A rental firm hires out cleaning machines to warehouses by the week. Its customers can't staff night cleaning, so it needs an autonomous floor scrubber that sweeps, scrubs and dries between the racks by itself, and that anyone can steer by hand when needed. It works on wet concrete among people and forklifts, through wood splinters, film and dust. It moves by van to a new site every few weeks, and gets knocked by people who never owned it. The depot must be able to change brushes and blades by hand or with hex keys.

It must suit the firm's dock for 38.4 V batteries: two charging strips on the centreline, 314 and 357 mm above the floor (44 V, 40 A), a fill lance at 825 mm, and an open drain under the machine.

The maker is a sheet-metal and welding shop with no stamping or drawing presses. Plastic parts are bought in, and tooling may cost 250,000 euros in all.

| Need | Target or limit |
|---|---|
| Volume | 300 a year |
| Works cost | under 20,000 euros |
| Floor covered | 3,500 m²/h |
| Swept width | at least 1,000 mm |
| Run time | 4 h at a mean 1,800 W |
| Clean water | at least 125 L, all of it taken back |
| Length, width, height | 1,700, 1,300, 1,500 mm |
| Mass, tanks empty | 400 kg (tail lift, with its driver) |
| Turning space | 2.5 m |
| Dry ramps; thresholds | 10 %; 20 mm |
| Stop from full speed, wet floor | 1.2 m |
| Safety | IEC 63327; stops to ISO 13849-1 PL d |
| Hand forces | 400 N back on the handhold, 250 N down on the hand steering |

The designer's answer:

**What the floor and the hirers ask**

The stop on a wet floor allows 1.35 m/s, at which 3,500 m²/h needs a path of 0.72 m. I take 800 mm, which gives 0.8 × 1.35 × 3,600 = 3,888 m²/h before overlap. I reckon with 465 kg of machine and 146 kg of water, so about 611 kg or 6.0 kN. With the upper tank full, the front wheel carries about 3 kN. A 10 % ramp pulls back with 600 N, and rolling adds about 120 N.

**Sweeping and scrubbing in one pass**

Disc brushes scrub well, but they push litter aside, so a separate sweeper would have to go ahead of them. Two opposed rollers, 140 mm across and 795 long, scrub and also throw litter back into a tray. Whether film winds round them needs testing. Two side brushes widen the swept path to 1,160 mm.

The deck weighs about 43 kg. A spring of 10.8 N/mm, pressed in by up to 40 mm, adds 430 N. At full pressure each roller then carries about 425 N. With a friction of 0.25 that takes 425 × 0.25 × 0.07 = 7.4 N m. A 650 W motor through a 3:1 belt gives 2.76 × 3 × 0.95 = 7.9 N m, so full pressure uses nearly all of it.

The actuator's pin rides in slots 36 mm long, so the deck follows the floor while the actuator stands still.

**Two tanks and a battery in 1.5 m**

Side by side on the chassis, two tanks of about 145 L, 880 wide and 335 high, would take 980 mm of length. With the 290 mm battery that fills almost the whole 1,300 mm plate and leaves nothing for the steering. I stack them instead: clean water low over the rear axle (144 L), dirty water above (173 L, of which 146 L up to its probe). The battery lies between the clean tank and the steering, and slides out to the left.

The fan draws 150 mbar in the dirty tank, which puts 15 kPa × 0.74 × 0.725 m = 8 kN on its roof. A plain box of HDPE would cave in. Six columns from floor to roof and upright grooves in the 9 mm walls must carry it; their creep is to be worked out.

**One wheel that drives, steers and brakes**

Two driven rear wheels with a castor need a second drive, brake and safety encoder. That adds about 15 kg and saves only some 10 kg of steering servo, ring and gears. I choose a tricycle with one front wheel.

- **Traction:** 3.2 N m × 25 × 0.9 = 72 N m, or 576 N at the 125 mm radius. The peak of 190 N m gives 1,520 N, against 720 N on the ramp.
- **Steering:** turning the wheel on the spot takes about 0.8 × 3,000 N × 19 mm = 46 N m. The servo gives 0.64 × 40 × 80/18 × 0.85 = 97 N m.
- **Fork:** it has one leg of 15 mm plate, so the wheel comes off sideways. The moment is 3 kN × 95 mm = 285 N m. Beside the 30 mm cable hole, 100 mm of width remain: 76 MPa, or about 150 MPa if a threshold doubles the load. Side forces and fatigue still have to be added.

The wheel steers 93° either way, so the machine can turn about the middle of its rear axle. No slip ring is needed: the leads twist in the steering gear's lined bore and are clamped above it.

**A squeegee that gives way**

A rigid beam 1,024 mm wide would catch on every rack foot. Mine trails on a tongue that swings 5.2° about a pin near the rear axle, with a roller at each end. It hangs on two wing screws in open slots, so a hard snag pulls it off instead of bending it. Two castors set how far the blades are pressed down, which is 3 mm.

**A frame the shop can weld**

The chassis is a 5 mm plate on two 40 × 60 × 3 rails, in S235. Taking 6.0 kN spread over the 715 mm wheelbase, the moment is 540 N m, or about 30 MPa in the rails alone. Plates are laser cut, brackets are bent from flat bar, and the welded frame is powder coated as one. The steering ring's seat and the servo's pilot are machined after welding, in one set-up, because the gear mesh depends on both. Deck and squeegee beam stand in detergent, so they are stainless 304.

**Shells the tooling budget allows**

An injection mould for a body 1.4 m long could cost more than the whole budget. Lower body, hood, rear cowl and both tanks are rotationally moulded in HDPE. Service door, nose, console and shoulder panels are vacuum formed in ABS. Only small, deep pieces, such as the front hatch, are injection moulded. Knocked panels can be replaced one by one.

**Seeing, and stopping in time**

A safety scanner in the nose looks 10° down and guards 1,500 mm ahead. There its plane is 240 mm up, over a person lying 200 mm high, so the field must reach past 1,740 mm. Six drop sensors watch for edges. Cameras, ultrasonic sensors and a roof lidar steer the machine but aren't trusted to stop it. The soft bumper switches within 5 mm and gives 40 mm more. From a crawl of 0.2 m/s, which is also the limit whenever the wheel is turned beyond 45°, it stops in 39 mm, but in about 44 mm at full brush pressure: the crawl must be slower. Button, bumper or a fault cuts the power, and a spring closes the brake.

**Leads, hoses and getting inside**

Hood, cowl, console and lidar ride on one welded frame that tilts back 60° on two hinges, so no sensor is disturbed. Their leads loop at the hinge line. A lift-off hood would need every lead unplugged. Stretch hoses take up the movement of squeegee and hood.

Assembly starts with the coated frame. Then come the front wheel, deck, tray and side brushes, battery and clean tank, upper tray, lower body and dirty tank, squeegee and rear wheels, and last the hinged upper body and covers. Rollers and skirts come off on thumb screws. Side brushes and blades need a hex key.

**Against the brief**

- **Floor covered:** missed once turns count, and to be tested. The speed that stopping allows gives 0.8 × 1.35 × 3,600 = 3,888 m²/h before overlap. An overlap of 80 mm brings that down to 3,500, and turns at a crawl take more. It needs wider rollers or less overlap.
- **Swept width:** met, 1,160 mm against 1,000.
- **Run time:** met. A battery of 200 Ah holds 7,680 Wh against 7,200 Wh, and ageing would use up that 6 %. To last until it has aged to 80 %, with a tenth left for the way to the dock, it needs 7,200 / (0.8 × 0.9 × 38.4) = 260 Ah. I take twelve cells of 280 Ah, which then still give 280 × 38.4 × 0.8 × 0.9 = 7,741 Wh. Each is 174 × 72 × 207 mm, so three rows of four take 696 × 216 mm of the 760 × 290 mm case, which is 230 high. They weigh 12 × 5.4 = 65 kg, and the whole battery about 87 kg.
- **Water:** met for the tanks, against 125 L: 141 L to the clean tank's full switch and 146 L to the dirty tank's probe. How much the blades leave on the floor is to be tested.
- **Size:** met. About 1,520 mm long (1,550 with the squeegee swung), 1,160 wide and 1,350 high, within 1,700, 1,300 and 1,500 mm.
- **Mass:** missed. I estimate 465 kg, so the driver can't ride the tail lift with it. The battery must go up separately, on a lift trolley set to 428 mm, level with its rails: that leaves 465 − 87 = 378 kg. It is to be weighed, because the 22 kg in hand must also cover the longer frame that the tray needs. Without power the front wheel can't be steered and its brake opens only by hand, so the machine must drive itself aboard on an extension lead that reaches from the battery on the ground into the van. The trolley, for 150 kg, and a 6 m lead with the plug's power and signal wires must come with each machine, and aren't drawn yet.
- **Turning:** met at a crawl, in about 2.2 m of the 2.5 m, twice the bumper's 1.1 m from the rear axle.
- **Ramp:** torque met, but only at peak, so for short ramps. Grip is to be tested with the clean tank full, because that water rests on the rear axle.
- **Thresholds:** with the deck up, the lowest hard part, the tray's channel, clears 27 mm. A raised squeegee's rubber end can hang lower. From rest, a square edge takes 3.9 kN × 73/125 = 2.3 kN at the rear wheels; the drive gives 1.52 kN. Climbing needs a run-up, to be worked out and tested, or larger wheels.
- **Stop:** missed at full brush pressure, and to be tested. From 1.5 m/s I estimate just under 1 m if the front wheel carries nearly half the weight. A full clean tank lowers that share: with 35 % of the weight in front, a friction of 0.3 and 0.1 s of delay, it would take 1.24 m, more than the limit and the drop sensors' 1,170 mm. The controller therefore limits full speed to 1.35 m/s, which takes 1.02 m. The test must include brushes at full pressure, which take 2 × 425 = 850 N off the wheels. By the same sum that makes 1.22 m, so brush pressure or speed must come down.
- **Safety standards:** to be tested. The safety devices are chosen for PL d, but each whole stop, with its single brake, has to be calculated. None detects people astern: a rear scanner or bumper must be added.
- **Hand forces:** the 14 mm handle sees 200 N × 35 mm on each leg, or 27 MPa. The hand wheel's stay sees 250 N × 144 mm at its bend, or 84 MPa, and 250 N × 80 mm beside its hole, or 106 MPa. S235 yields at 235 MPa, 304 at 190 MPa. The cowl's wall and the shelf under the stay are to be tested.
- **Dock:** met for the places: contacts at 314 and 357 mm, fill funnel at 826 mm, and a spout that points down. Whether a lance that arrives off the middle still seals on the hose tail is to be tested.
- **Brush and blade changes:** met, by hand or with hex keys.
- **Volume and cost:** not costed, nor is tooling against its 250,000 euros; both need quotes before release. Rotational moulding, forming, laser-cut plate and the single drive serve the cost.

There are three more weak spots. The debris tray holds only 1.5 L and needs emptying often. With nobody there at night, it must hold a whole run's litter. That need is missed; how much litter it is has to be measured. It can't grow between the deck and the rear tyres, so the rear axle must move back: 100 mm adds 8.2 × 1 × 0.43 dm = 3.5 L, and keeps the machine to 1,650 mm and its turn to 2.4 m. The level tube doesn't show the top 100 mm of the clean tank. The nose slot narrows the scanner's view, which is why tight turns are slow.

The larger tray, the longer frame and the rear scanner or bumper aren't in the model that follows yet, and hold up its release. Can your drivers load the battery on its own?

design.py (build123d, millimetres) builds the pieces and their assembly, and ends with product, the parts list, where each made piece names the folder of its shop programs. Its other words: bodies: what moves as one, the first standing still; joins: how the copies of a body hold; joints: a tree, each at 0 in the pose drawn; stops: copies that meet at the end of a range; loops: pins that close a linkage; couples: gears, screws, belts and cables; rolls: how it runs on the floor; springs: their two ends; cables: drawn only; order: each copy with the way it comes from, and how far; show: about six seconds of the product at work; along: threaded on before the wire is fixed; carries: the load of its use; yearly: how many are made in a year; spec: the ratings, loads, sizes and flows of such a product; drives: what moves each axis; tools: tool points with their payload. Part 1 of 8:

FILE: design.py
"""Autonomous sweeper-scrubber: x to its right, y forward from the rear axle, z up."""
import math
from bisect import bisect
from contextlib import contextmanager
from functools import cache
from itertools import accumulate

from build123d import *


# ---------------------------------------------------------------- sizes: the skin
# Half of the plan at knee height, nose to tail: the poles of a cubic spline.
PLAN = [(0, 1050), (125, 1050), (338, 998), (431, 936), (468, 798), (479, 600), (482, 300), (481, 60), (462, -120), (446, -232), (338, -328), (256, -380), (100, -380), (0, -380)]
NOSE_Y, TAIL_Y, CROWN_Y = 1050, -380, 300
KNEE_Z, SPLIT_Z, ROOF_Z, HEIGHT = 300, 682, 1185, 1350
# How side, nose and tail curve in toward the roof: lean as a share, and the two powers of a superellipse.
SIDE_CURVE, NOSE_CURVE, TAIL_CURVE = (0.03, 3.7, 5.1), (0.007, 2.65, 4.2), (0.015, 3.7, 5.2)
# The bevelled steps that sweep over the dark flanks: centre y, centre z and radius of each arc, and the width of its bevel.
FRONT_STEP, MAIN_STEP = (-1100, 40, 1762, 44), (-545, -30, 1020, 32)
UPPER_RIB, LOWER_RIB = (-420, -110, 825, 36), (-190, 30, 432, 40)
VALLEY_DEPTH, RIB_DEPTH, RIB_FADE = 11, 9, (32, 78)  # the ribs run out toward the tail between these angles about the lower one's centre
ROTO_WALL, PANEL_WALL, TRIM_WALL = 6, 4, 3
SEAM, PANEL_LIFT = 3, 0.6  # gap between flush covers; air under those that lie on the hood
TAPE = (16, 0.9)  # foam tape seals that gap under roof lid and console
EDGE_R, ROOT_R = 14, 8  # outside and inside corners of rotational mouldings
TRIM_R = 9  # inside corners that the trimming cutter leaves
PROUD = PANEL_LIFT + TRIM_WALL
HOOD_Z = SPLIT_Z + SEAM
SILL_Z, COVER_TOP_Z, COVER_BOTTOM_Z, NOSE_BOTTOM_Z = 178, 321, 136, 240
COVER_REAR_Y, NOSE_SEAM_TOP_Y, NOSE_SEAM_BOTTOM_Y = 84, 774, 794
ARCH_R, ARCH_Z = 170, 136
BAY_X, BAY_Y, BAY_Z, LINER_T = 246, -300, 590, 2
NOTCH_X, NOTCH_Z = 86, 336
RIM_X, RIM_Y = 418, -288  # inner edge of the lower body's top flange
DOOR_Y, DOOR_Z = 334, 422
GRIP_Y, GRIP_Z, RECESS_X = (614, 731), 654, RIM_X + 24
HOSE_NOTCH, HOSE_NOTCH_Y = 76, -290
JOINT_Y, JOINT_LEAN, JOINT_GAP, HATCH_LEAN = 255, 30, 0.6, 42
# Stock that is trimmed off hood and cowl, and the flats in it on which they stand meanwhile
STOCK_Z, JOINT_STOCK, NOSE_FLAT_Y, TAIL_FLAT_Y, FRONT_FLAT_Y, ROOF_FLAT_Z = 640, 25, 1029.5, -372.5, 288, 1174.5
GROOVE_X, GROOVE_Z, GROOVE_END_X, GROOVE_WIDTH, GROOVE_LEAN = -305, 956, 218, 62, 27
GROOVE_FLOOR = (0, 665, 600, 1000)  # a sphere
NICHE_X, NICHE_Z = 55, 782
CONSOLE_X, CONSOLE_FRONT_Y, CONSOLE_Z, CONSOLE_KNEE_Y, CONSOLE_TILT = 254, 262, 1203, -24, 20
DESK_WAIST = 68  # the raised desk narrows toward the tail, beside the hand wheel
LID_X, LID_Y, LID_OPENING_X = 320, (268, 760), 190
# Shoulder panel: y and z of its rear seam up to the tip, of its top seam, and of its front seam.
SHOULDER_REAR = [(188, 688), (97, 785), (5, 874), (-80, 942), (-155, 1000), (-195, 1042), (-203, 1070), (-175, 1094), (-120, 1116), (-40, 1132), (62, 1146)]
SHOULDER_FRONT = [(62, 1146), (112, 1122), (178, 1076), (245, 1015), (308, 935), (378, 818), (432, 688)]
SHOULDER_SCREWS = [(200, 713), (400, 713), (10, 899), (225, 985), (-182, 1062), (52, 1136)]
SHOULDER_PULL = Vector(math.cos(math.radians(34)), 0, math.sin(math.radians(34)))

X, Y, Z = Vector(1, 0, 0), Vector(0, 1, 0), Vector(0, 0, 1)
HANG = (Align.CENTER, Align.CENTER, Align.MAX)
SIDES, DOWN = (1, -1), Rot(180, 0, 0)
PITCHES = {3: 0.5, 4: 0.7, 5: 0.8, 6: 1, 8: 1.25, 10: 1.5, 16: 2, 20: 2.5}  # ISO metric coarse

# ---------------------------------------------------------------- sizes: fittings on the skin
SLOT_Z, SLOT_WIDTH, SLOT_HEIGHT, POCKET_Y, POCKET_DRAFT = 529, 200, 96, 962, 1.5
# The scanner looks down: its plane meets the floor 3000 ahead, a body that lies 200 high at 1850, and one of 400 at 720
SCAN_TILT, SCANNER_Z, SCANNER_SCREW_X, SLOT_GAP = 10, SLOT_Z + 3, 36, 1
DOCK_EYE_Z, DOCK_EYE_D = 425, 44
CONTACT, CONTACT_Z, CONTACT_PITCH = (108, 22, 6), (357, 314), 70
NOSE_LIGHT_Z, TAIL_LIGHT_Z = (621, 649), (1047, 1069)
CAMERA, LENS_PITCH, WINDOW_T = (60, 24, 20), 14, 2
SLIM_CAMERA, CAMERA_SCREW_X, CAMERA_HOLE, CAMERA_THREAD = (60, 20, 12), 25, 3.4, 7  # each camera is held by two M3 screws
HATCH_OUTLINE, HATCH_DRAFT, HATCH_REACH = [(0, 738, 100), (138, 830, 100), (55, 1024, 22)], 11, 34
BULGE_Z, BULGE_R, BULGE_HEIGHT = 921, 100, 22
FLOOR_EYE, FLOOR_EYE_TILT, FLOOR_EYE_RAMP = (0, -0.5, 6.3), 49, 12  # the camera in the bulge looks 25 below the level
FUNNEL = [(1, (111, 43, 21)), (25, (96, 28, 13.5))]  # depth, and length, width and corner radius of each floor
# The facets of the right camera pod, each by a point and its outward normal: face, outer side, underside, top and back.
POD_FACETS = [((450, 53, 1020), (0.78, 0.57, -0.25)), ((456, 23, 969), (0.89, -0.41, 0.2)), ((456, 23, 969), (0.74, -0.2, -0.64)), ((440, 50, 1086), (0.22, 0.1, 0.97)), ((416, -28, 1046), (0.32, -0.78, 0.54))]
POD_ARCH_R, POD_TOP_R, POD_EDGE_R, POD_WINDOW_IN, POD_WINDOW_UP = 55, 14, 6, 16, 6
SCREEN, SCREEN_AT, SCREEN_T, OVAL_CAP = (250, 176), -100, (4, 12), (62, 34, 5)
SCREEN_BOX, SCREEN_BOX_AT = (232, 98, 16), 10  # its back, in the console
LIDAR_Y, LIDAR_D, LIDAR_HEIGHT, LIDAR_SEAT_D, LIDAR_SEAT_T, LIDAR_CIRCLE = 122, 103, 72, 143, 12, 115
LIDAR_Z = HEIGHT - LIDAR_HEIGHT
PEDESTAL = (71, 86, LIDAR_Z + 14 - CONSOLE_Z)  # radius at the top and at the foot, height
PEDESTAL_EDGE = 7
STOP_AT, KEY_AT, HAND_WHEEL_AT = (-170, 66), (182, 16), (204, -135)
HANDLE_X, HANDLE_Y, HANDLE_D, HANDLE_R, HANDLE_RISE, HANDLE_THREAD = -266, (-78, -188), 14, 21, 35, 13
HOSE_D, DRAIN_Z, DRAIN_SPIGOT_Y = 46, 714, -250
HOSE_Y = -259  # where the big hoses pass behind the clean tank
FILLER_Y, FILLER_Z, FILLER_PIPE, FILLER_BORE, ELBOW_D = -332, 566, 36, 32, 44
# The clean tank drains under the right rear corner, through a G1 thread, outside the sweep of the raised squeegee's castor.
DRAIN_CAP_AT, DRAIN_CAP_Z, DRAIN_THREAD = (384, -232), SILL_Z + 4, 33
# The whole upper body swings back on two hinges in the tail's seam. How far each leaf's screws lie above the pin:
HINGE_X, HINGE_Y, HINGE_Z, HINGE_LEAN, HINGE_HALF, HINGE_ROWS, HOOD_OPEN = 182, -380, 683.5, 4, 34, (20, -23), 60
MAGNET_D, MAGNET_T, FLAT_MAGNET_T = 15, 8, 3
DOOR_PIN_Y, DOOR_HINGE_Z, DOOR_OPEN = 291, (520, 640), 80
NECK_R, NECK_T, NECK_HALF, NECK_OUT, NECK_FOOT, HINGE_BASE = 48, 3, 10, 8, (46, 86, 14), 10  # a door hinge's goose neck, its foot on the door and its base
BAY_SLOT, BAY_SLOT_X, BAY_SLOT_Z = (10, 24), 183, 495
SCALE, SCALE_AT, SCALE_PITCH = (14, 320, 1), (-344, 238), 20

# ---------------------------------------------------------------- sizes: chassis
PLATE_Z, PLATE_T, TRAY_T = 325, 5, 5
FLOOR_Z, TRAY_TOP = PLATE_Z + PLATE_T, SPLIT_Z - ROTO_WALL
TRAY_Z = TRAY_TOP - TRAY_T
RAIL_X, RAIL_Y, RAIL = 170, (-280, 960), (40, 60, 3)
CROSS_Y, OUTRIGGER_Y = (530, 905), (530, 825)
RAIL_LENGTH, CROSS_LENGTH, OUTRIGGER_LENGTH = RAIL_Y[1] - RAIL_Y[0], 2 * RAIL_X - RAIL[0], 200
HANGER_X, HANGER_T, BULKHEAD_Y, BULKHEAD_T = 345, 12, -30, 6
PILLARS, PILLAR_D = [(s * x, y) for x, y in ((RAIL_X, -262), (400, 347), (400, 692)) for s in SIDES], 20
TRAY_BEAM, TRAY_BEAM_LENGTH = (30, 30, 2), 776
# Half width, rear, front, bottom, top, radius of the rear and front corners, bevel of the lower and upper edges (their moulds are welded from sheet)
CLEAN_TANK = (428, -235, 315, FLOOR_Z, TRAY_Z - 6, (90, 70), (17, 17))  # 144 l
DIRTY_TANK = (370, 45, 770, TRAY_TOP, 1090, (60, 150), (10, 26))  # 173 l; 146 l up to its probe
# Each tank stands 8 clear of its stops, between pads of cellular rubber that take up the moulding's scatter and its growth with heat.
TANK_PLAY, TANK_PAD, STOP_HALF, STOP_HEIGHT = 8, (50, 30, 11), 30, 66
# The dirty tank's floor falls to its rear wall, where the drain and the pump draw through siphons. It stands on runners, in a pan that drains under the chassis.
FLOOR_FALL, SUMP_Y, RUNNER_X, RUNNER_Y = 1.5, 55, (75, 255), (255, 700)
COAMING_T, COAMING_HEIGHT, REAR_COAMING_HEIGHT, PAN_DRAIN, PAN_DRAIN_WAY = 4, 25, 15, (355, 755), (418, 770)
# Columns from floor to roof and upright grooves in all four walls bear the fan's 150 mbar.
DIRTY_WALL, COLUMNS, COLUMN_R = 9, [(s * 140, y) for s in SIDES for y in (185, 350, 630)], (30, 24)
COLUMN_BEVEL, COLUMN_CORNER = 9, 8
FLUTE_X, FLUTE_Y, FLUTE_HALF, FLUTE_DEPTH, FLUTE_R = 150, (200, 370, 540), 42, 42, 10
MANHOLE_Y, MANHOLE_D = 490, 250
FAN_AT, FAN_PORT, SUCTION_PORT, DRAIN_PORT, PORT_D = (60, -168), (60, 1028), (-60, 1028), (-268, 716), 40
EXHAUST_WAY = (236, HOSE_Y)
# The battery lies on rails over the sill of the service door, and slides out through it.
BATTERY, BATTERY_Y, BATTERY_Z, BATTERY_FOOT = (760, 290, 230), 523, DOOR_Z + 6, (30, 4)
RACK_ANGLE, RACK_HALF, RACK_STAND_X, RACK_FIXING = (40, 30, 4), 433, 375, (397, 122)
# The upper body's frame: two legs from the hinges to a hoop, which carries the shelf and stands on two side rails.
MAST_X, MAST_T, HOOP_Y, HOOD_TUBE, HOOD_RAIL_X, HOOD_RAIL_END = 195, 5, -40, (25, 25, 2), 426, 690
LEAF_BACK, LEAF_T, LEAF_HALF, HINGE_SLEEVE, HINGE_PITCH, STRAP_LEAF_T = 7, 3, 26, 15, 32, 2.5
# Two gas struts bear two thirds of its weight, so that 50 N at the grip lifts it, and hold it open against their own end stops. y and z of their pins:
STRUT_PINS, STRUT_TUBE, STRUT_NEWTONS = ((-290, 840), (5, 835)), 250, 350
LATCH_AT, LATCH_HALF, LATCH_TURN = (436, 707, 700), 12, 22  # its pawl hangs in the grip's recess, and hooks under the upper tray
LOOM_X, LOOM_Y, LOOM_HEIGHT = 384, (150, 600), 220
SHELF_Z = DIRTY_TANK[4] + 10
BOARD, BOARD_T, BOARD_AT, BOARD_LIFT, BOARD_HOLE = (200, 100), 1.6, (0, -26), 13, 3.2
BOARD_BOX, BOX_WALL, BOX_LID_T = (232, 114, 36), 3, 4
# Two keyed and sealed 35-way headers stand through the lid of the board's box: the circuits on each, with their numbers of pins.
HEADER, HEADER_AT, HEADER_PITCH = (77, 32, 32), (48, 30), 4
HEADER_PINS = [(HEADER_PITCH * (k // 3 - 5.5 + (k % 3 == 2) / 2), HEADER_PITCH * (-1, 1, 0)[k % 3]) for k in range(35)]
HEADERS = {-1: {"left brush lift": 5, "water valve": 2, "fill valve": 2, "rinse valve": 2, "squeegee lift": 5, "charging contactor": 2, "clean low": 3, "dirty level": 3, "drives": 3, "computer": 3},
           1: {"sensor bus": 4, "hand wheel": 4, "clean full": 3, "deck lift": 5, "lights": 2, "dosing pump": 2, "drain valve": 2, "drain pump": 2, "right brush lift": 5, "supply": 5}}
PLUGS = {name: (s, first) for s, circuits in HEADERS.items() for name, first in zip(circuits, accumulate(circuits.values(), initial=0))}
LUG_T, LUG_REACH, LINK_T, BUSH_FLANGE, SIDE_PLAY = 8, 22, 4, 1, 0.25
ARM_HALF = 42  # outside of the welded arms
LEAD_IN = 0.5
BUSH_SEAT = 11.98  # reamed, for a 12 mm polymer bush
BRACKET_T, SENSOR_BAR_T, TAPPED_T, STAY_T, TUBE_WALL, TORSION_D = 3, 4, 5, 6, 2, 20
FLAP_T, WELL_HOLE, WELL_FLANGE = 2, 8, 0.7
ACTUATOR_DEAD, SHORT_STROKE, LONG_STROKE, EYE_HALF, EYE_R, FLOAT = 105, 50, 100, 10, 11, 10  # drawn in, an actuator is its dead length and its stroke
BUMPER_Z, BUMPER_D, BUMPER_WAY = 154, 34, [(457, 722), (457, 980), (0, 1078)]
BUMPER_R, EDGE_REACH, EDGE_DEPTH = (170, 500), 31, 65  # the safety edge: how far it stands before that line, and before its steel tube
BUMPER_INSET = EDGE_DEPTH + BUMPER_D / 2 - EDGE_REACH
NOSE_RAIL, NOSE_RAIL_AT, NOSE_RAIL_Y = (25, 25, 2), (26.5, 23.5), 770  # the upper tier: its section, how far within and above that line, where it ends

# ---------------------------------------------------------------- sizes: running gear
WHEEL_R, WHEEL_X, WHEEL_WIDTH, WHEEL_RIBS = 145, 418, 80, 8
WHEEL_BEARING_X = (385, 428)
STEER_Y, DRIVE_R, DRIVE_WIDTH, STEER_RANGE = 715, 125, 90, 93
RING_D, RING_BORE, RING_T, RING_CIRCLES, RING_SCREWS, RING_SINK = 165, 80, 22, (148, 97), 10, 5.4  # crossed roller ring of size RU124
RING_SEAT, SERVO_PILOT, PILOT_PLAY = 3, 40, 0.1  # the ring's seat and the servo's pilot are milled in one set-up, after welding
RING_Z = FLOOR_Z + RING_SEAT - RING_T
MODULE, GEAR_TEETH, PINION_TEETH, GEAR_WIDTH, BACKLASH = 2.5, 80, 18, 16, 0.12
GEAR_Z = RING_Z - 2 - GEAR_WIDTH
PINION_Y = STEER_Y + MODULE * (GEAR_TEETH + PINION_TEETH) / 2
STEERING_PLATE_T, FORK_T, FORK_X, FORK_WIDTH, MOTOR_CIRCLE, DRIVE_CIRCLE, BRAKE_CIRCLE = 10, 15, 88, 130, 116, 62, 90
FORK_BEND_R, FORK_WAY_Z = 28, 228
# The wheel's leads are clamped over the steering axis, twist in a lined bore, and cross the tyre in a steel channel.
LEAD_CLAMP_Z, LEAD_CLAMP_D, LEAD_POST_T, LEAD_POST_X, LEAD_GUARD_Z, LEAD_GUARD_T = 470, 32, 4, -92, DRIVE_R * 2 + 10, 2
LEAD_POST_FEET = [(LEAD_POST_X - 22, s * 14) for s in SIDES]

# ---------------------------------------------------------------- sizes: scrubbing deck but for its skirts
DECK_Y, DECK_HALF, DECK_TOP, DECK_T, END_T = 326, 150, 158, 3, 5
SCRUB_WIDTH, ROLLER_R, ROLLER_PITCH, CORE_D = 800, 70, 145, 40
ROLLER_PLAY = 5  # a wave spring on the idle hub fills it, and takes up the weldment's scatter and the core's growth with heat
END_X = SCRUB_WIDTH / 2 + 3
BELT_PITCH, PULLEY_TEETH, BELT_CENTRES, BELT_X, BELT_WIDTH = 5, (20, 60), 146.5, 427, 15  # HTD 5M, 500 long
BELT_SETTING, TOWER_HALF, BELT_GUARD_T = 2, 54, 1.5
BRUSH_MOTOR_Z = ROLLER_R + BELT_CENTRES
TOWER_TOP = BRUSH_MOTOR_Z + 52
HOUSING_CIRCLE, BRUSH_MOTOR_CIRCLE, DOOR_R, DOOR_SCREW_R, DOOR_ANGLES = 64, 80, 87, 80, (30, 105, 165)
SKIRT_X, SKIRT_LENGTH, SKIRT_T, SKIRT_SCREWS, SKIRT_SCREW_Z = 453, 310, 3, (-135, 0, 135), 146
LINK_X, LINK_Y, LINK_Z, LINK_LENGTH, LINK_DROOP = 120, 70, (200, 255), 126, 10
LINK_END_Y, LINK_DROP = LINK_Y + LINK_LENGTH * math.cos(math.radians(LINK_DROOP)), LINK_LENGTH * math.sin(math.radians(LINK_DROOP))
DECK_LIFT_Y, DECK_RISE, DECK_SINK = 345, 50, 16
# At work the actuator drives its pin down the fork's slots: the deck floats 18 either way, and a spring adds up to 44 kg to its own 43.
DECK_FLOAT, SADDLE_D, SADDLE_DROP = 36, 46, 18
DECK_SPRING = dict(wire=4.5, outer=45, active_coils=5, free_length=80, fitted_length=76)
DECK_PIN_Z = DECK_TOP + DECK_SPRING["fitted_length"] + SADDLE_DROP
DECK_LIFT_Z = DECK_PIN_Z + ACTUATOR_DEAD + LONG_STROKE + DECK_RISE
SPRAY_D, SPRAY_Z, SPRAY_HALF, NOZZLES = 16, 110, 365, 8
# The debris tray hangs from the chassis, and passes under the rear tyre however the deck stands. Its section, from the front lip round to the rear one:
TRAY_SECTION = [(164, 73), (164, 30), (108, 30), (108, 41), (135, 73)]
TRAY_HALF, TRAY_REACH, DEBRIS_T, DEBRIS_WINDOW, WINDOW_HALF = 410, 450, 1.5, (98, 140), 352
DEBRIS_RAIL_T, DEBRIS_RAIL_HALF, CHUTE_TOP, DEBRIS_SILL, SILL_SLOPE = 2, 372, 154, 15, 22
TRAY_HANGER_T, TRAY_HANGER_SCREWS = 5, [(48, 185), (52, 230)]
CARRIER_SHEET, SKIRT_STRAP_T = 2, 1.5
REAR_FLAP_TOP, FLAP_STRAP_T, FLAP_SCREWS = 40, 4, [(x, 32) for x in range(-388, 389, 194)]  # a rubber flap closes the deck's rear wall toward the floor

# ---------------------------------------------------------------- sizes: side brushes
SWEEP_WIDTH, BRUSH_R, BRUSH_Y, BRUSH_TOP = 1160, 160, 655, 80
BRUSH_X = SWEEP_WIDTH / 2 - BRUSH_R
SIDE_PIVOT_X, SIDE_PIVOT_Z, SIDE_WEB_Z, SIDE_LIFT_X = 235, 150, 108, 300

# ---------------------------------------------------------------- sizes: squeegee
SQUEEGEE_SPAN, ARC_Y, BLADE_R, BLADE_T, CHANNEL = 1024, 445, 816, 4, 37
BEAM_Z, BEAM_T, BEAM_WALL, WALL_BOTTOM, STRAP_T, CEILING_T = 60, 8, 3, 26, 2, 2
BLADE_PRESS = 3  # the beam is drawn as its straight lips touch; it sinks by this much on to its castors, and they bend back 28 degrees
BEAM_R = BLADE_R - BEAM_WALL - CHANNEL / 2
FRONT_WALL_R = BLADE_R - 2 * BEAM_WALL - CHANNEL
HALF_ARC = math.degrees(math.asin(SQUEEGEE_SPAN / 2 / (BLADE_R + BLADE_T)))
CARRIER_Z, CARRIER_T = BEAM_Z + BEAM_T, 6
SUCTION_Y, SUCTION_BORE = ARC_Y - BEAM_R, 32
NOZZLE, NOZZLE_SCREW_X, GASKET_T, SPIGOT_Z = (104, 50, 38), 62, 2, 140
CUFF_BEND, CUFF_R, CUFF_TAIL = 50, 34, 14  # the cuff turns the hose forward, well under the guard's roof
NOZZLE_Z = CARRIER_Z + 0.8 * GASKET_T
GUARD = (70, -262, -400, 292)  # half width, front, rear, top
GUARD_Z, GUARD_KNEE_Y, GUARD_SCREW_Y, GUARD_SCREW_Z = 163, -317, -279, (200, 250)
# The squeegee trails on a tongue from a pin ahead of the rear axle: a wall pushes either end 24 inward, and the rear wheels bound the swing
ARM_PIVOT_Y, ARM_PIVOT_Z, ARM_WEB_Z, ARM_END_Y, SWING_Y, SWING = 75, 135, 100, -150, 30, 5.2
TONGUE_Z, TONGUE_T, TONGUE_BAR_Y, ROLL_Y, ROLL = 78, 10, (-82, -118), -222, 1.5  # the beam rolls about y to lie on both castors
HITCH_X, HITCH_Z, HITCH_TRIM = 62, (198, 232), 6  # the hitch slides in slots to level the blades' tips with their middle
SQUEEGEE_LIFT_Y = (-90, -128)  # the actuator's upper and lower pin
CASTOR_X, CASTOR_Y, CASTOR_R, CASTOR_TOP, CASTOR_PIVOT_Y, CASTOR_STUD_Y, CASTOR_BLOCK = 318, -380, 40, 100, -276, -302, (25, 37.6)
# Two upright hangers stand ahead of the nozzle, and rise into the guard however the beam is swung: the ends of their flanges, their outer faces, their backs and tops, their sheet
BEAM_HANGER_X, BEAM_HANGER_Y, BEAM_HANGER_TOP, BEAM_HANGER_T = (9, 28), -277, 150, 4
CASTOR_Z = CASTOR_R + BLADE_PRESS
END_ROLLER_X, END_ROLLER_R = 460, 45
SPRING_Y, SPRING_X, SPRING_Z, SWING_STOP_Y = -106, 140, 122, -92
ARM_TOP_Z, HANGER_HEIGHT, HANGER_SCREW_X = 143, 28, 13  # the tongue hangs on the arm's top edges
POST_D = 12


# ---------------------------------------------------------------- the sculpted hull
def ease(t):
    """A smooth ramp from 0 to 1."""
    t = min(max(t, 0.0), 1.0)
    return t * t * t * (10 + t * (6 * t - 15))


def evenly(curve, start, end, count, weight=lambda p: 1):
    """Parameters at even steps along a curve, closer where the weight is higher."""
    fine = [start + (end - start) * k / 4000 for k in range(4001)]
    points = [curve(t) for t in fine]
    run = [0, *accumulate(math.dist(a, b) * weight(a) for a, b in zip(points, points[1:]))]
    spots = [(bisect(run, s := run[-1] * k / count) - 1, s) for k in range(1, count)]
    return [start, *(fine[i] + (fine[i + 1] - fine[i]) * (s - run[i]) / (run[i + 1] - run[i]) for i, s in spots), end]


POLES = PLAN + [(-x, y) for x, y in PLAN[-2:0:-1]]


def plan(u):
    """The plan at u: 0 is the nose, and it runs clockwise."""
    i, t = math.floor(u), u % 1
    shares = ((1 - t) ** 3, 3 * t**3 - 6 * t * t + 4, 3 * (t + t * t - t**3) + 1, t**3)
    return tuple(sum(s * POLES[(i + k - 1) % len(POLES)][n] for k, s in enumerate(shares)) / 6 for n in (0, 1))


def section(z):
    """Width as a share of the plan's, tail and nose of the hull at the height z."""
    s = min(max((z - KNEE_Z) / (ROOF_Z - KNEE_Z), 0), 1 - 1e-9)
    side, nose, tail = ((1 - lean * s * s) * (1 - s**p) ** (1 / q) for lean, p, q in (SIDE_CURVE, NOSE_CURVE, TAIL_CURVE))
    return side, CROWN_Y + (TAIL_Y - CROWN_Y) * tail, CROWN_Y + (NOSE_Y - CROWN_Y) * nose


def hull_point(u, z):
    (x, y), (side, tail, nose) = plan(u), section(z)
    return x * side, tail + (nose - tail) * (y - TAIL_Y) / (NOSE_Y - TAIL_Y), z


def sunk(surface, u, v, depth, du=1e-3, dv=1e-2):
    """The point that lies depth under a surface of the hull."""
    along, up = Vector(surface(u + du, v)) - Vector(surface(u - du, v)), Vector(surface(u, v + dv)) - Vector(surface(u, v - dv))
    point, normal = Vector(surface(u, v)), along.cross(up).normalized()
    return point - normal * depth * math.copysign(1, normal.dot(point - Vector(0, min(max(point.Y, 0), 600), min(point.Z, 850))))


POLAR = [(math.atan2(x, y - CROWN_Y), math.hypot(x, y - CROWN_Y)) for x, y in (plan(k / 200) for k in range(200 * len(POLES) // 2 + 1))]
BEARINGS = [abs(a) for a, _ in POLAR]


def inside(x, y, z):
    side, tail, nose = section(z)
    x, y = abs(x) / side, TAIL_Y + (y - tail) * (NOSE_Y - TAIL_Y) / (nose - tail) - CROWN_Y
    bearing = math.atan2(x, y)
    k = min(bisect(BEARINGS, bearing), len(POLAR) - 1)
    share = (bearing - BEARINGS[k - 1]) / (BEARINGS[k] - BEARINGS[k - 1])
    return z < ROOF_Z and math.hypot(x, y) < POLAR[k - 1][1] + (POLAR[k][1] - POLAR[k - 1][1]) * share


def pierce(start, way):
    """Where a ray from within leaves the hull."""
    low, high = 0.0, 1100.0
    for _ in range(28):
        mid = (low + high) / 2
        low, high = (mid, high) if inside(*(a + b * mid for a, b in zip(start, way))) else (low, mid)
    return tuple(a + b * low for a, b in zip(start, way))


def flank(y, z):
    return pierce((0, y, z), (1, 0, 0))


def left_flank(y, z):
    return pierce((0, y, z), (-1, 0, 0))


def in_valley(surface, depth=VALLEY_DEPTH):
    """The floor of a valley between the steps of that flank."""
    def point(y, z):
        x, y, z = surface(y, z)
        return x - math.copysign(depth, x), y, z
    return point


def brow(x, z):
    return pierce((x, CROWN_Y, z), (0, 1, 0))


def stern(x, z):
    return pierce((x, CROWN_Y, z), (0, -1, 0))


def roof(x, y):
    return pierce((x, y, 600), (0, 0, 1))


def seat(surface, a, b, lift=0.0, up=Z):
    """A place on a skin: its z points outward, its y as nearly as it can along up."""
    point = Vector(surface(a, b))
    normal = sunk(surface, a, b, -1, 1, 1) - point
    return Plane(point + normal * lift, x_dir=up.cross(normal), z_dir=normal).location


PATCH_EDGES = [0, 2, 4, 7, 10, 13]  # the stations at which the skin's patches meet, from nose to tail


def crease(step, edge, z):
    """The station at which the rear (-1) or front (1) edge of a step's bevel lies at the height z."""
    cy, cz, r, width = step
    y, low, high = cy + math.sqrt((r + edge * width / 2) ** 2 - (z - cz) ** 2), *PATCH_EDGES[2:4]
    for _ in range(30):
        mid = (low + high) / 2
        low, high = (mid, high) if hull_point(mid, z)[1] > y else (low, mid)
    return low


def ring(z, depth, level=None, stepped=False):
    """The hull's section at z, sunk by depth; with a level it is laid flat there. Stepped, it dips into the valley between the two long steps."""
    def run(a, sink_a, b, sink_b):
        def point(share):
            p = sunk(hull_point, a + (b - a) * share, z, depth)
            return Vector(p.X - sink_a - (sink_b - sink_a) * share, p.Y, level or p.Z)
        count = 2 * (b - a) if a in PATCH_EDGES and b in PATCH_EDGES else 4 if sink_a == sink_b else 1
        slopes = [(point(end + 0.001) - point(end - 0.001)) / (0.002 * count) for end in (0, 1)]
        return Edge.make_spline([point(share) for share in steps(0, 1, count)], slopes, parameters=list(range(count + 1)), scale=False)

    valley = [(crease(step, edge, z), VALLEY_DEPTH * deep) for step, edge, deep in ((FRONT_STEP, 1, 0), (FRONT_STEP, -1, 1), (MAIN_STEP, 1, 1), (MAIN_STEP, -1, 0)) if stepped]
    stations = sorted([(u, 0) for u in PATCH_EDGES] + valley)
    right = [run(*a, *b) for a, b in zip(stations, stations[1:])]
    return Wire(right + [edge.mirror(Plane.YZ) for edge in right[::-1]])


def rib_valley(depth):
    """What is taken out of the right flank between its two ribs."""
    (cy, cz, lower, lower_width), (uy, uz, upper, upper_width), (start, end), over = LOWER_RIB, UPPER_RIB, RIB_FADE, -5

    def across(angle):
        centre, way = Vector(cy, cz), Vector(math.cos(math.radians(angle)), math.sin(math.radians(angle)))
        apart = centre - Vector(uy, uz)
        reach = lambda r: math.sqrt(r * r - apart.cross(way).length ** 2) - apart.dot(way)

        def line(sink):
            share = sink / RIB_DEPTH - 0.5
            radii = steps(lower + share * lower_width, reach(upper - share * upper_width), 5)
            return [sunk(flank, *tuple(centre + way * r)[:2], depth + sink, 0.5, 0.5) for r in radii]

        floor, top = line(RIB_DEPTH * (1 - (max(angle - start, 0) / (end - start)) ** 3)), line(over)
        return Wire([Edge.make_spline(floor), Edge.make_line(floor[-1], top[-1]), Edge.make_spline(top[::-1]), Edge.make_line(top[0], floor[0])])

    return Solid.make_loft([across(angle) for angle in steps(5, end + 3, 10)])


@cache
def lower_hull(depth):
    """The hull up to the split line, where it rounds over into a level top."""
    turn, radius = SPLIT_Z - EDGE_R, EDGE_R - depth
    wall = [ring(z, depth, z, True) for z in steps(100, turn, 9)]
    edge = [ring(turn, EDGE_R - radius * math.cos(a), turn + radius * math.sin(a), True) for a in steps(0, math.pi / 2, 5)]
    with BuildPart() as hull:
        add(Solid(Shell([Face(wall[0]), *Shell.make_loft(wall).faces(), *Shell.make_loft(edge).faces(), Face(edge[-1])])).fix())
        add([valley := rib_valley(depth), valley.mirror(Plane.YZ)], mode=Mode.SUBTRACT)
    return hull.part


@cache
def upper_hull(depth):
    *heights, top = evenly(lambda z: hull_point(3, z), 620, ROOF_Z - 0.5, 30)
    return Solid.make_loft([ring(heights[0], depth, heights[0]), *(ring(z, depth) for z in heights[1:]), ring(top, depth, top - depth)])


def walled(outer, inner):
    """The wall between two bodies that stand on the same level, open at the bottom."""
    (*skin, floor), (*lining, mouth) = (body.faces().sort_by(Axis.Z, reverse=True) for body in (outer, inner))
    return Solid(Shell([*skin, *lining, Face(floor.outer_wire(), [mouth.outer_wire()])])).fix()


def lofted(rows):
    """A face through rows of points."""
    return Shell.make_loft([Wire([Edge.make_spline(row, parameters=list(range(len(row))))]) for row in rows]).face()


def ruled(outer, inner):
    """The solid between two lofted faces."""
    rims = [Face.make_surface_from_curves(a, b) for a, b in zip(outer.edges(), inner.edges())]
    return Solid(Shell([outer, inner, *rims])).fix()


def patch(surface, us, vs, depth):
    """A stretch of skin, sunk by depth."""
    return lofted([[sunk(surface, u, v, depth, 0.5, 0.5) for u in us] for v in vs])


def slab(surface, us, vs, top, bottom):
    """A sheet that follows a stretch of skin, between two depths."""
    return ruled(patch(surface, us, vs, top), patch(surface, us, vs, bottom))


def steps(start, end, count):
    return [start + (end - start) * k / count for k in range(count + 1)]


def rounded(corners):
    """A face through corners (u, v) or (u, v, radius)."""
    face = Face(Wire.make_polygon([c[:2] for c in corners]))
    for u, v, radius in (c for c in corners if len(c) == 3):
        face = face.fillet_2d(radius, [face.vertices().sort_by_distance((u, v, 0))[0]])
    return face if face.normal_at().Z > 0 else -face


def prism(face, plane, start, end):
    """A flat outline, drawn on a plane, between two distances along that plane's normal."""
    return Solid.extrude(plane.offset(start) * face.face(), plane.z_dir * (end - start))


def flowing(points):
    """The inner points of a line, each with the radius that lets it flow through them."""
    corners = []
    for a, b, c in zip(points, points[1:], points[2:]):
        turn = (Vector(b) - Vector(a)).get_angle(Vector(c) - Vector(b))
        corners.append((*b, 0.47 * min(math.dist(a, b), math.dist(b, c)) / math.tan(math.radians(turn / 2))))
    return corners


def seen(plane, points):
    """Points as seen square to a plane."""
    return [tuple(plane.to_local_coords(Vector(p)))[:2] for p in points]


def bores(holes):
    """Holes (place, diameter, depth) that go down each place's z."""
    return [place * Solid.make_cylinder(d / 2, depth + 2, Plane.XY.offset(-depth)) for place, d, depth in holes]


def axis_at(point, way, across=None):
    """A place whose z points along way."""
    return (Plane(point, z_dir=way) if across is None else Plane(point, x_dir=across, z_dir=way)).location


def bolt_circle(diameter, count, start=0):
    return [(diameter / 2 * math.cos(a), diameter / 2 * math.sin(a)) for a in (math.radians(start + 360 * k / count) for k in range(count))]


def corners_of(width, length):
    return [(sx * width / 2, sy * length / 2) for sx in SIDES for sy in SIDES]


def both_sides(half):
    """An outline from its right half."""
    return half + [(-c[0], *c[1:]) for c in half[::-1] if c[0]]


def between(shape, first, second):
    """The edges of a shape where faces of two kinds meet."""
    others = {e for f in shape.faces() if second(f) for e in f.edges()}
    return [e for f in shape.faces() if first(f) for e in f.edges() if e in others]


def sculpted(face):
    return face.geom_type == GeomType.BSPLINE


def plain(face):
    return not sculpted(face)


# ---------------------------------------------------------------- lower body
@cache
def lower_form(depth):
    """The lower body as it leaves its mould, or the room within it. Floor and nose end are cut off afterwards."""
    with BuildPart() as form:
        add(lower_hull(depth))
        add(Solid.make_box(1200, 1400, 700, Plane((-600, -560 - depth, 140))), mode=Mode.INTERSECT)
    return form.part


def nose_seam(z):
    return NOSE_SEAM_BOTTOM_Y + (NOSE_SEAM_TOP_Y - NOSE_SEAM_BOTTOM_Y) * (z - NOSE_BOTTOM_Z) / (SPLIT_Z - NOSE_BOTTOM_Z)


def flank_outline():
    """What stays of the lower body, seen from the side: sill, wheel arch, ledge over the deck cover, nose seam."""
    ledge, front = COVER_TOP_Z + SEAM / 2, lambda z: nose_seam(z) - SEAM / 2
    with BuildSketch() as outline:
        add(rounded([(-420, SILL_Z), (COVER_REAR_Y - SEAM / 2, SILL_Z), (COVER_REAR_Y - SEAM / 2, ledge, TRIM_R), (front(ledge), ledge), (front(720), 720), (-420, 720)]))
        with Locations((0, ARCH_Z)):
            Circle(ARCH_R, mode=Mode.SUBTRACT)
        fillet(outline.vertices().sort_by_distance((-ARCH_R, SILL_Z))[0], 25)
    return outline.sketch


def door_outline(gap):
    return rounded([(DOOR_Y + gap, 720), (DOOR_Y + gap, DOOR_Z + gap, 60 - gap), (850, DOOR_Z + gap), (850, 720)])


def door_opening():
    with BuildSketch() as outline:
        add(door_outline(-SEAM / 2))
        with Locations((712, DOOR_Z + 8)):
            Circle(28)  # finger notch
    return outline.sketch


def open_notch(x0, x1, z0, z1, radius):
    """A notch that is open at z0 and has round corners at z1."""
    return rounded([(x0, z0), (x1, z0), (x1, z1, radius), (x0, z1, radius)])


def rim_outline():
    return rounded([(-RIM_X, 900), (-RIM_X, -150, 60), (-290, RIM_Y + 4, 60), (-120, RIM_Y, 300), (290, RIM_Y, 60), (RIM_X, -150, 60), (RIM_X, 900)])


def hose_notch():
    return open_notch(GROOVE_X - HOSE_NOTCH / 2, GROOVE_X + HOSE_NOTCH / 2, 720, 632, HOSE_NOTCH / 2 - 2)


def grip_notch():
    return open_notch(*GRIP_Y, 720, GRIP_Z, TRIM_R + 3)


def bay_opening():
    """The rear bay, for the feet of someone who steers by hand."""
    return open_notch(-BAY_X, BAY_X, 100, BAY_Z, 20)


def make_lower_body():
    with BuildPart() as body:
        add(walled(lower_form(0), lower_form(ROTO_WALL)))
        add(prism(flank_outline(), Plane.YZ, -600, 600), mode=Mode.INTERSECT)
        add([prism(rim_outline(), Plane.XY, SPLIT_Z - 10, 720),
             prism(door_opening(), Plane.YZ, -600, -RECESS_X),
             prism(grip_notch(), Plane.YZ, RECESS_X, 600),
             prism(bay_opening(), Plane.XZ, -BAY_Y, 450),
             prism(hose_notch(), Plane.XZ, -HOSE_NOTCH_Y, 450), *bores(LOWER_BODY_HOLES)], mode=Mode.SUBTRACT)
    return body.part


# ---------------------------------------------------------------- hood
def in_groove(x, z, lift):
    """A point that stands lift above the floor of the hose's groove."""
    cx, cy, cz, radius = GROOVE_FLOOR
    return Vector(x, cy - math.sqrt((radius + lift) ** 2 - (x - cx) ** 2 - (z - cz) ** 2), z)


GROOVE_FRAME = Plane((0, 0, 0), x_dir=X, z_dir=-Y.rotate(Axis.X, -GROOVE_LEAN))


def groove_outline(grow):
    """The groove in which the drain hose is stowed, up the left corner and across the tail, as seen along the pull of the mould."""
    half, r = GROOVE_WIDTH / 2 + grow, 70
    line = seen(GROOVE_FRAME, [stern(x, GROOVE_Z + 10) for x in (GROOVE_X + 45, -110, 90, GROOVE_END_X)])
    edge = lambda s: [(GROOVE_X - s * half, 350), (GROOVE_X - s * half, line[0][1] + s * (half + 1), r + s * half),
                      *((x, v + s * half, 1800 - s * half) for x, v in line[1:3]), (GROOVE_END_X + grow, line[3][1] + s * half, 18 + grow)]
    return rounded(edge(-1) + edge(1)[::-1])


def groove(grow):
    with BuildPart() as pocket:
        add(prism(groove_outline(grow), GROOVE_FRAME, 420, 800))
        with Locations(Pos(GROOVE_FLOOR[:3]) * Rot(0, 0, 90)):
            Sphere(GROOVE_FLOOR[3] - grow, mode=Mode.SUBTRACT)
        fillet([e for e in pocket.faces().filter_by(GeomType.SPHERE)[0].edges() if e.center().Z > 560], ROOT_R + grow)
    return pocket.part


# Hood and rear cowl meet on a plane that leans back under the shoulder panels.
HOOD_JOINT = Plane((0, JOINT_Y, HOOD_Z), x_dir=X, z_dir=Y.rotate(Axis.X, JOINT_LEAN))
BROW_FRAME = Plane.XY.rotated((-HATCH_LEAN, 0, 0))


@cache
def hood_form(depth):
    """The hood as it leaves its mould, or the room within it. Floor and back are cut off afterwards."""
    with BuildPart() as form:
        add(upper_hull(depth))
        split(bisect_by=Plane.XY.offset(STOCK_Z))
        split(bisect_by=HOOD_JOINT.offset(depth - JOINT_STOCK))
        split(bisect_by=Plane.XZ.offset(depth - NOSE_FLAT_Y))
    return form.part


@cache
def cowl_form(depth):
    """The same for the rear cowl."""
    with BuildPart() as form:
        add(upper_hull(depth))
        add(groove(depth), mode=Mode.SUBTRACT)
        fillet(between(form.part, sculpted, lambda f: plain(f) and 650 < f.center().Z < 1050), EDGE_R - depth)
        split(bisect_by=Plane.XY.offset(STOCK_Z))
        split(bisect_by=HOOD_JOINT.offset(JOINT_STOCK - depth), keep=Keep.BOTTOM)
        for flat in (Plane.XZ.offset(depth - FRONT_FLAT_Y), Plane.ZX.offset(depth + TAIL_FLAT_Y), Plane.YX.offset(depth - ROOF_FLAT_Z)):
            split(bisect_by=flat)
    return form.part


def console_opening():
    return rounded(both_sides([(226, -176, 40), (226, 200, 70)]))


def lid_opening():
    return rounded(both_sides([(LID_OPENING_X, 310, 60), (LID_OPENING_X, 690, 60)]))


def hatch_opening():
    return rounded([(*seen(BROW_FRAME, [brow(x, z)])[0], radius) for x, z, radius in both_sides([(74, 791, 14), (82, 900, 30), (44, 1018, 14)])])


def niche_outline():
    return panel(-NICHE_X, NICHE_X, HOOD_Z - 24, NICHE_Z, TRIM_R + 2)


def make_hood():
    with BuildPart() as hood:
        add(walled(hood_form(0), hood_form(ROTO_WALL)))
        split(bisect_by=Plane.XY.offset(HOOD_Z))
        split(bisect_by=HOOD_JOINT.offset(JOINT_GAP / 2))
        add([prism(console_opening(), Plane.XY, 1080, 1250), prism(lid_opening(), Plane.XY, 1080, 1250), prism(hatch_opening(), BROW_FRAME, 1150, 1450), *bores(HOOD_HOLES)], mode=Mode.SUBTRACT)
    return hood.part


def make_rear_cowl():
    with BuildPart() as cowl:
        add(walled(cowl_form(0), cowl_form(ROTO_WALL)))
        split(bisect_by=Plane.XY.offset(HOOD_Z))
        split(bisect_by=HOOD_JOINT.offset(-JOINT_GAP / 2), keep=Keep.BOTTOM)
        add([prism(console_opening(), Plane.XY, 1080, 1250), prism(niche_outline(), Plane.XZ, 330, 450), *bores(COWL_HOLES)], mode=Mode.SUBTRACT)
    return cowl.part


# ---------------------------------------------------------------- formed covers
# Each is (skin, its two runs of stations, depth of its outer and inner face) and is drawn in a frame whose z leaves the forming tool.
def around(angle, z):
    return pierce((0, 640, z), (-math.sin(angle / 450), math.cos(angle / 450), 0))


def knee(t):
    """Nought below 0 and a slope of 1 beyond 1, with a round bend between."""
    return 0 if t < 0 else t - 0.5 if t > 1 else t**3 - t**4 / 2


def ramp(t, foot, top):
    """A straight rise from 0 to 1 with round ends."""
    return foot * knee(t / foot + 0.5) - top * knee((t - 1) / top + 0.5)


def over_flank(y, angle):
    return Vector(pierce((100, y, 700), (math.cos(angle / 400), 0, math.sin(angle / 400))))


def pod(depth):
    """The camera pod, or the room within it; its root lies under the hull."""
    face, side, below, top, back = facets = [Plane(at, z_dir=way).offset(-depth) for at, way in POD_FACETS]
    on = lambda plane: lambda f: f.geom_type == GeomType.PLANE and f.normal_at().dot(plane.z_dir) > 0.9999
    curved = lambda f: f.geom_type != GeomType.PLANE
    with BuildPart() as form:
        add(block(325 - depth, 500, -250 - depth, 300, 800 - depth, 1200))
        for facet in facets:
            split(bisect_by=facet, keep=Keep.BOTTOM)
        fillet(between(form.part, on(top), on(back)), POD_ARCH_R - depth)
        fillet(between(form.part, on(side), lambda f: on(top)(f) or on(back)(f) or curved(f)), POD_TOP_R - depth)
        fillet(between(form.part, on(face), lambda f: any(on(p)(f) for p in (side, below, top)) or curved(f)) + between(form.part, on(side), on(below)), POD_EDGE_R - depth)
    return form.part


def console_deck(y):
    """Height of the console's desk: level in front, sloping down to the tail, with a round knee."""
    return CONSOLE_Z - PROUD - 40 * knee((CONSOLE_KNEE_Y - y + 20) / 40) * math.tan(math.radians(CONSOLE_TILT))


def over_tail(x, angle):
    return pierce((x, 0, 800), (0, math.sin(angle / 400), math.cos(angle / 400)))


def console(x, angle):
    x, y, z = over_tail(x, angle)
    half = CONSOLE_X - DESK_WAIST * ease(-y / 110)
    within = 110 - math.hypot(max(abs(x) - (half - 120), 0), max(y - (CONSOLE_FRONT_Y - 120), 0))
    return x, y, z + (console_deck(y) - z) * ease(within / 44) * ease((y + 266) / 62)


def backward(surface):
    return lambda a, b: surface(-a, b)


DECK_COVER_SPAN, DOOR_SPAN = ((60, 820), (112, 345)), ((310, 820), (400, 705))  # the stretches of the flank that these two are formed over
NOSE_SKIN = (around, steps(-606, 606, 64), steps(215, 705, 7), 0, PANEL_WALL)
SHOULDER_SKIN = (over_flank, steps(-235, 455, 20), steps(-35, 490, 18), -PROUD, -PANEL_LIFT)
LID_SKIN = (roof, steps(-338, 338, 26), steps(250, 778, 20), -PROUD, -PANEL_LIFT)
CONSOLE_SKIN = (console, steps(-268, 268, 54), steps(-420, 255, 70), -PROUD, -PANEL_LIFT)
SIDE_FRAME = Plane.YZ
HATCH_FRAME = Plane(seat(brow, 0, BULGE_Z))
DOOR_FRAME = Plane(seat(left_flank, 660, 540))
NOSE_FRAME = Plane((0, 0, 0), x_dir=-X, z_dir=Y)
SHOULDER_FRAME = Plane((0, 0, 0), x_dir=Y, z_dir=SHOULDER_PULL)
CONSOLE_FRAME = Plane((0, CONSOLE_KNEE_Y, CONSOLE_Z), x_dir=X, z_dir=(0, -math.sin(math.radians(CONSOLE_TILT)), math.cos(math.radians(CONSOLE_TILT))))


def cover(skin, frame, outline, cuts=()):
    return trimmed(slab(*skin).transform_shape(frame.forward_transform), frame, outline, cuts)


def flank_body(ys, zs, depth, back=RIM_X):
    """The stepped right flank, sunk by depth, and what lies behind it as far as back: between two y and two heights."""
    with BuildPart() as body:
        add(Solid.make_loft([ring(z, depth, z, True) for z in steps(*zs, 5)]))
        add(block(back, 600, *ys, 0, HEIGHT), mode=Mode.INTERSECT)
        add(rib_valley(depth), mode=Mode.SUBTRACT)
    return body.part

def flank_sheet(ys, zs):
    with BuildPart() as sheet:
        add(flank_body(ys, zs, 0))
        add(flank_body((ys[0] - 1, ys[1] + 1), (zs[0] - 1, zs[1] + 1), PANEL_WALL), mode=Mode.SUBTRACT)
    return sheet.part


def trimmed(sheet, frame, outline, cuts=()):
    """A formed sheet, trimmed to an outline that is seen along the frame's z, less its windows and holes."""
    with BuildPart() as panel:
        add(sheet)
        add(prism(outline, Plane.XY, -1500, 1500), mode=Mode.INTERSECT)
        if cuts:
            add([frame.location.inverse() * cut for cut in cuts], mode=Mode.SUBTRACT)
    return panel.part


def other_hand(part):
    with BuildPart() as mirrored:
        add(mirror(part, Plane.YZ, mode=Mode.PRIVATE))
    return mirrored.part


def deck_cover_outline():
    top, rear, front = COVER_TOP_Z - SEAM / 2, COVER_REAR_Y + SEAM / 2, lambda z: nose_seam(z) - SEAM / 2
    with BuildSketch() as outline:
        add(rounded([(rear, COVER_BOTTOM_Z), (535, COVER_BOTTOM_Z, 30), (575, 162, 30), (712, 162, 8), (704, NOSE_BOTTOM_Z, 30), (front(NOSE_BOTTOM_Z), NOSE_BOTTOM_Z), (front(top), top), (rear, top, TRIM_R - SEAM)]))
        with Locations((0, ARCH_Z)):
            Circle(ARCH_R, mode=Mode.SUBTRACT)
    return outline.sketch


@cache
def make_right_deck_cover():
    return trimmed(flank_sheet(*DECK_COVER_SPAN).transform_shape(SIDE_FRAME.forward_transform), SIDE_FRAME, deck_cover_outline())


def make_left_deck_cover():
    return other_hand(make_right_deck_cover())


def service_door_outline():
    low, rear, front = DOOR_Z + SEAM / 2, DOOR_Y + SEAM / 2, lambda z: nose_seam(z) - SEAM / 2
    *corners, heel = seen(DOOR_FRAME, [in_valley(left_flank)(rear, SPLIT_Z), left_flank(front(SPLIT_Z), SPLIT_Z), left_flank(front(low), low), left_flank(rear, low)])
    return rounded([*corners, (*heel, 60 - SEAM / 2)])


def make_service_door():
    return trimmed(flank_sheet(*DOOR_SPAN).mirror(Plane.YZ).transform_shape(DOOR_FRAME.forward_transform), DOOR_FRAME, service_door_outline())


def nose_outline():
    return rounded(both_sides([(500, NOSE_BOTTOM_Z), (500, SPLIT_Z)]))


def behind_nose():
    """What lies behind the nose's seam, seen from the side."""
    return rounded([(650, 200), (nose_seam(200) + SEAM / 2, 200), (nose_seam(720) + SEAM / 2, 720), (650, 720)])


def lidar_slot(gap=0):
    return panel(gap - SLOT_WIDTH / 2, SLOT_WIDTH / 2 - gap, SLOT_Z - SLOT_HEIGHT / 2 + gap, SLOT_Z + SLOT_HEIGHT / 2 - gap, 40 - gap)


def dock_eye():
    return Pos(0, DOCK_EYE_Z) * disc(DOCK_EYE_D)


def finger_notch():
    return open_notch(-60, 60, 720, SPLIT_Z - 14, TRIM_R)


def make_nose():
    windows = [prism(outline, NOSE_FRAME, 980, 1100) for outline in (lidar_slot(-SLOT_GAP), dock_eye(), finger_notch())]
    return cover(NOSE_SKIN, NOSE_FRAME, nose_outline(), [prism(behind_nose(), Plane.YZ, -600, 600), *windows, *bores(NOSE_HOLES)])


def shoulder_outline():
    rear, front = (seen(SHOULDER_FRAME, [flank(*p) for p in seam]) for seam in (SHOULDER_REAR, SHOULDER_FRONT))
    return rounded([rear[0], *flowing(rear), front[0], *flowing(front), front[-1]])


def shoulder_sheet():
    surface, us, vs, outer, inner = SHOULDER_SKIN
    with BuildPart() as sheet:
        add(slab(*SHOULDER_SKIN))
        add(pod(0) & slab(surface, us, vs, -80, (outer + inner) / 2))
        add(pod(TRIM_WALL), mode=Mode.SUBTRACT)
    return sheet.part


@cache
def make_right_shoulder():
    return trimmed(shoulder_sheet().transform_shape(SHOULDER_FRAME.forward_transform), SHOULDER_FRAME, shoulder_outline(), bores(SHOULDER_HOLES))


def make_left_shoulder():
    return other_hand(make_right_shoulder())


def lid_outline():
    return rounded(both_sides([(LID_X, LID_Y[0], 25), (LID_X - 6, LID_Y[1], 240)]))


def make_roof_lid():
    return cover(LID_SKIN, Plane.XY, lid_outline(), bores(LID_HOLES))


def console_outline():
    tail = seen(CONSOLE_FRAME, [stern(x, 1015) for x in (-60, 60, 130, 190, 240)])
    side, front = seen(CONSOLE_FRAME, [roof(CONSOLE_X, -160), roof(CONSOLE_X, CONSOLE_FRONT_Y)])
    return rounded(both_sides([*flowing(tail), (*tail[-1], 8), (*side, 400), (CONSOLE_X, front[1] + 2, 112)]))


def screen_opening():
    w, l = SCREEN_BOX[0] / 2 + 1, SCREEN_BOX[1] / 2 + 1
    return Pos(0, SCREEN_AT + SCREEN_BOX_AT) * panel(-w, w, -l, l, TRIM_R)


def make_console():
    return cover(CONSOLE_SKIN, CONSOLE_FRAME, console_outline(), [prism(screen_opening(), CONSOLE_FRAME, -10, 10), *bores(CONSOLE_HOLES)])


def seal_tape(surface, us, vs, frame, outline, inset, cuts=()):
    """Foam tape round the underside of a cover, which squeezes it on to the hood"""
    with BuildSketch() as band:
        add(offset(outline, -inset, mode=Mode.PRIVATE))
        add(offset(outline, -inset - TAPE[0], mode=Mode.PRIVATE), mode=Mode.SUBTRACT)
    return cover((surface, us, vs, -(PANEL_LIFT + TAPE[1]) / 2, (TAPE[1] - PANEL_LIFT) / 2), frame, band.sketch, cuts)


def make_lid_seal():
    return seal_tape(*LID_SKIN[:3], Plane.XY, lid_outline(), 4)


def make_console_seal():
    return seal_tape(over_tail, steps(-268, 268, 24), steps(-420, 255, 30), CONSOLE_FRAME, console_outline(), 1, bores(drilled(CONSOLE_SCREWS, 11.4)))


# ---------------------------------------------------------------- injection-moulded fittings
# Each has a form: its outside, or with a depth the room within it.
def drafted(outline, height, degrees):
    """A boss on z = 0 that narrows as it rises."""
    return Solid.extrude_taper(outline.face(), Z * height, degrees)


def recess(place, floor, depth):
    """A pocket whose floor is centred on the place; its walls lean out far enough to leave the mould aslant."""
    width, height, radius = (size + 2 * k * (depth + HATCH_REACH * math.tan(math.radians(HATCH_DRAFT))) for size, k in zip(floor, (1, 1, 0.5)))
    return place * Pos(0, 0, HATCH_REACH) * DOWN * drafted(panel(-width / 2, width / 2, -height / 2, height / 2, radius), HATCH_REACH + depth, HATCH_DRAFT)


def floor_eye_notch(depth):
    """A notch in the bulge, with the camera's window on one face; the other stays out of its view."""
    tilt, slope, half = math.radians(FLOOR_EYE_TILT), math.radians(FLOOR_EYE_RAMP), CAMERA[0] / 2 + 1 + depth
    up_seat, up_ramp = Vector(math.cos(tilt), math.sin(tilt)), Vector(-math.cos(slope), math.sin(slope))
    root = Vector(FLOOR_EYE[1:]) - up_seat * (CAMERA[1] / 2 + 0.3) - (up_seat + up_ramp) * depth / math.sin(tilt + slope)
    wedge = prism(rounded([tuple(p)[:2] for p in (root, root + up_seat * 60, root + up_ramp * 90)]), Plane.YZ, -50, 50)
    return wedge & prism(rounded(both_sides([(half - 0.2, -10), (half + 1.8, 50)])), Plane.XZ, -100, 100)
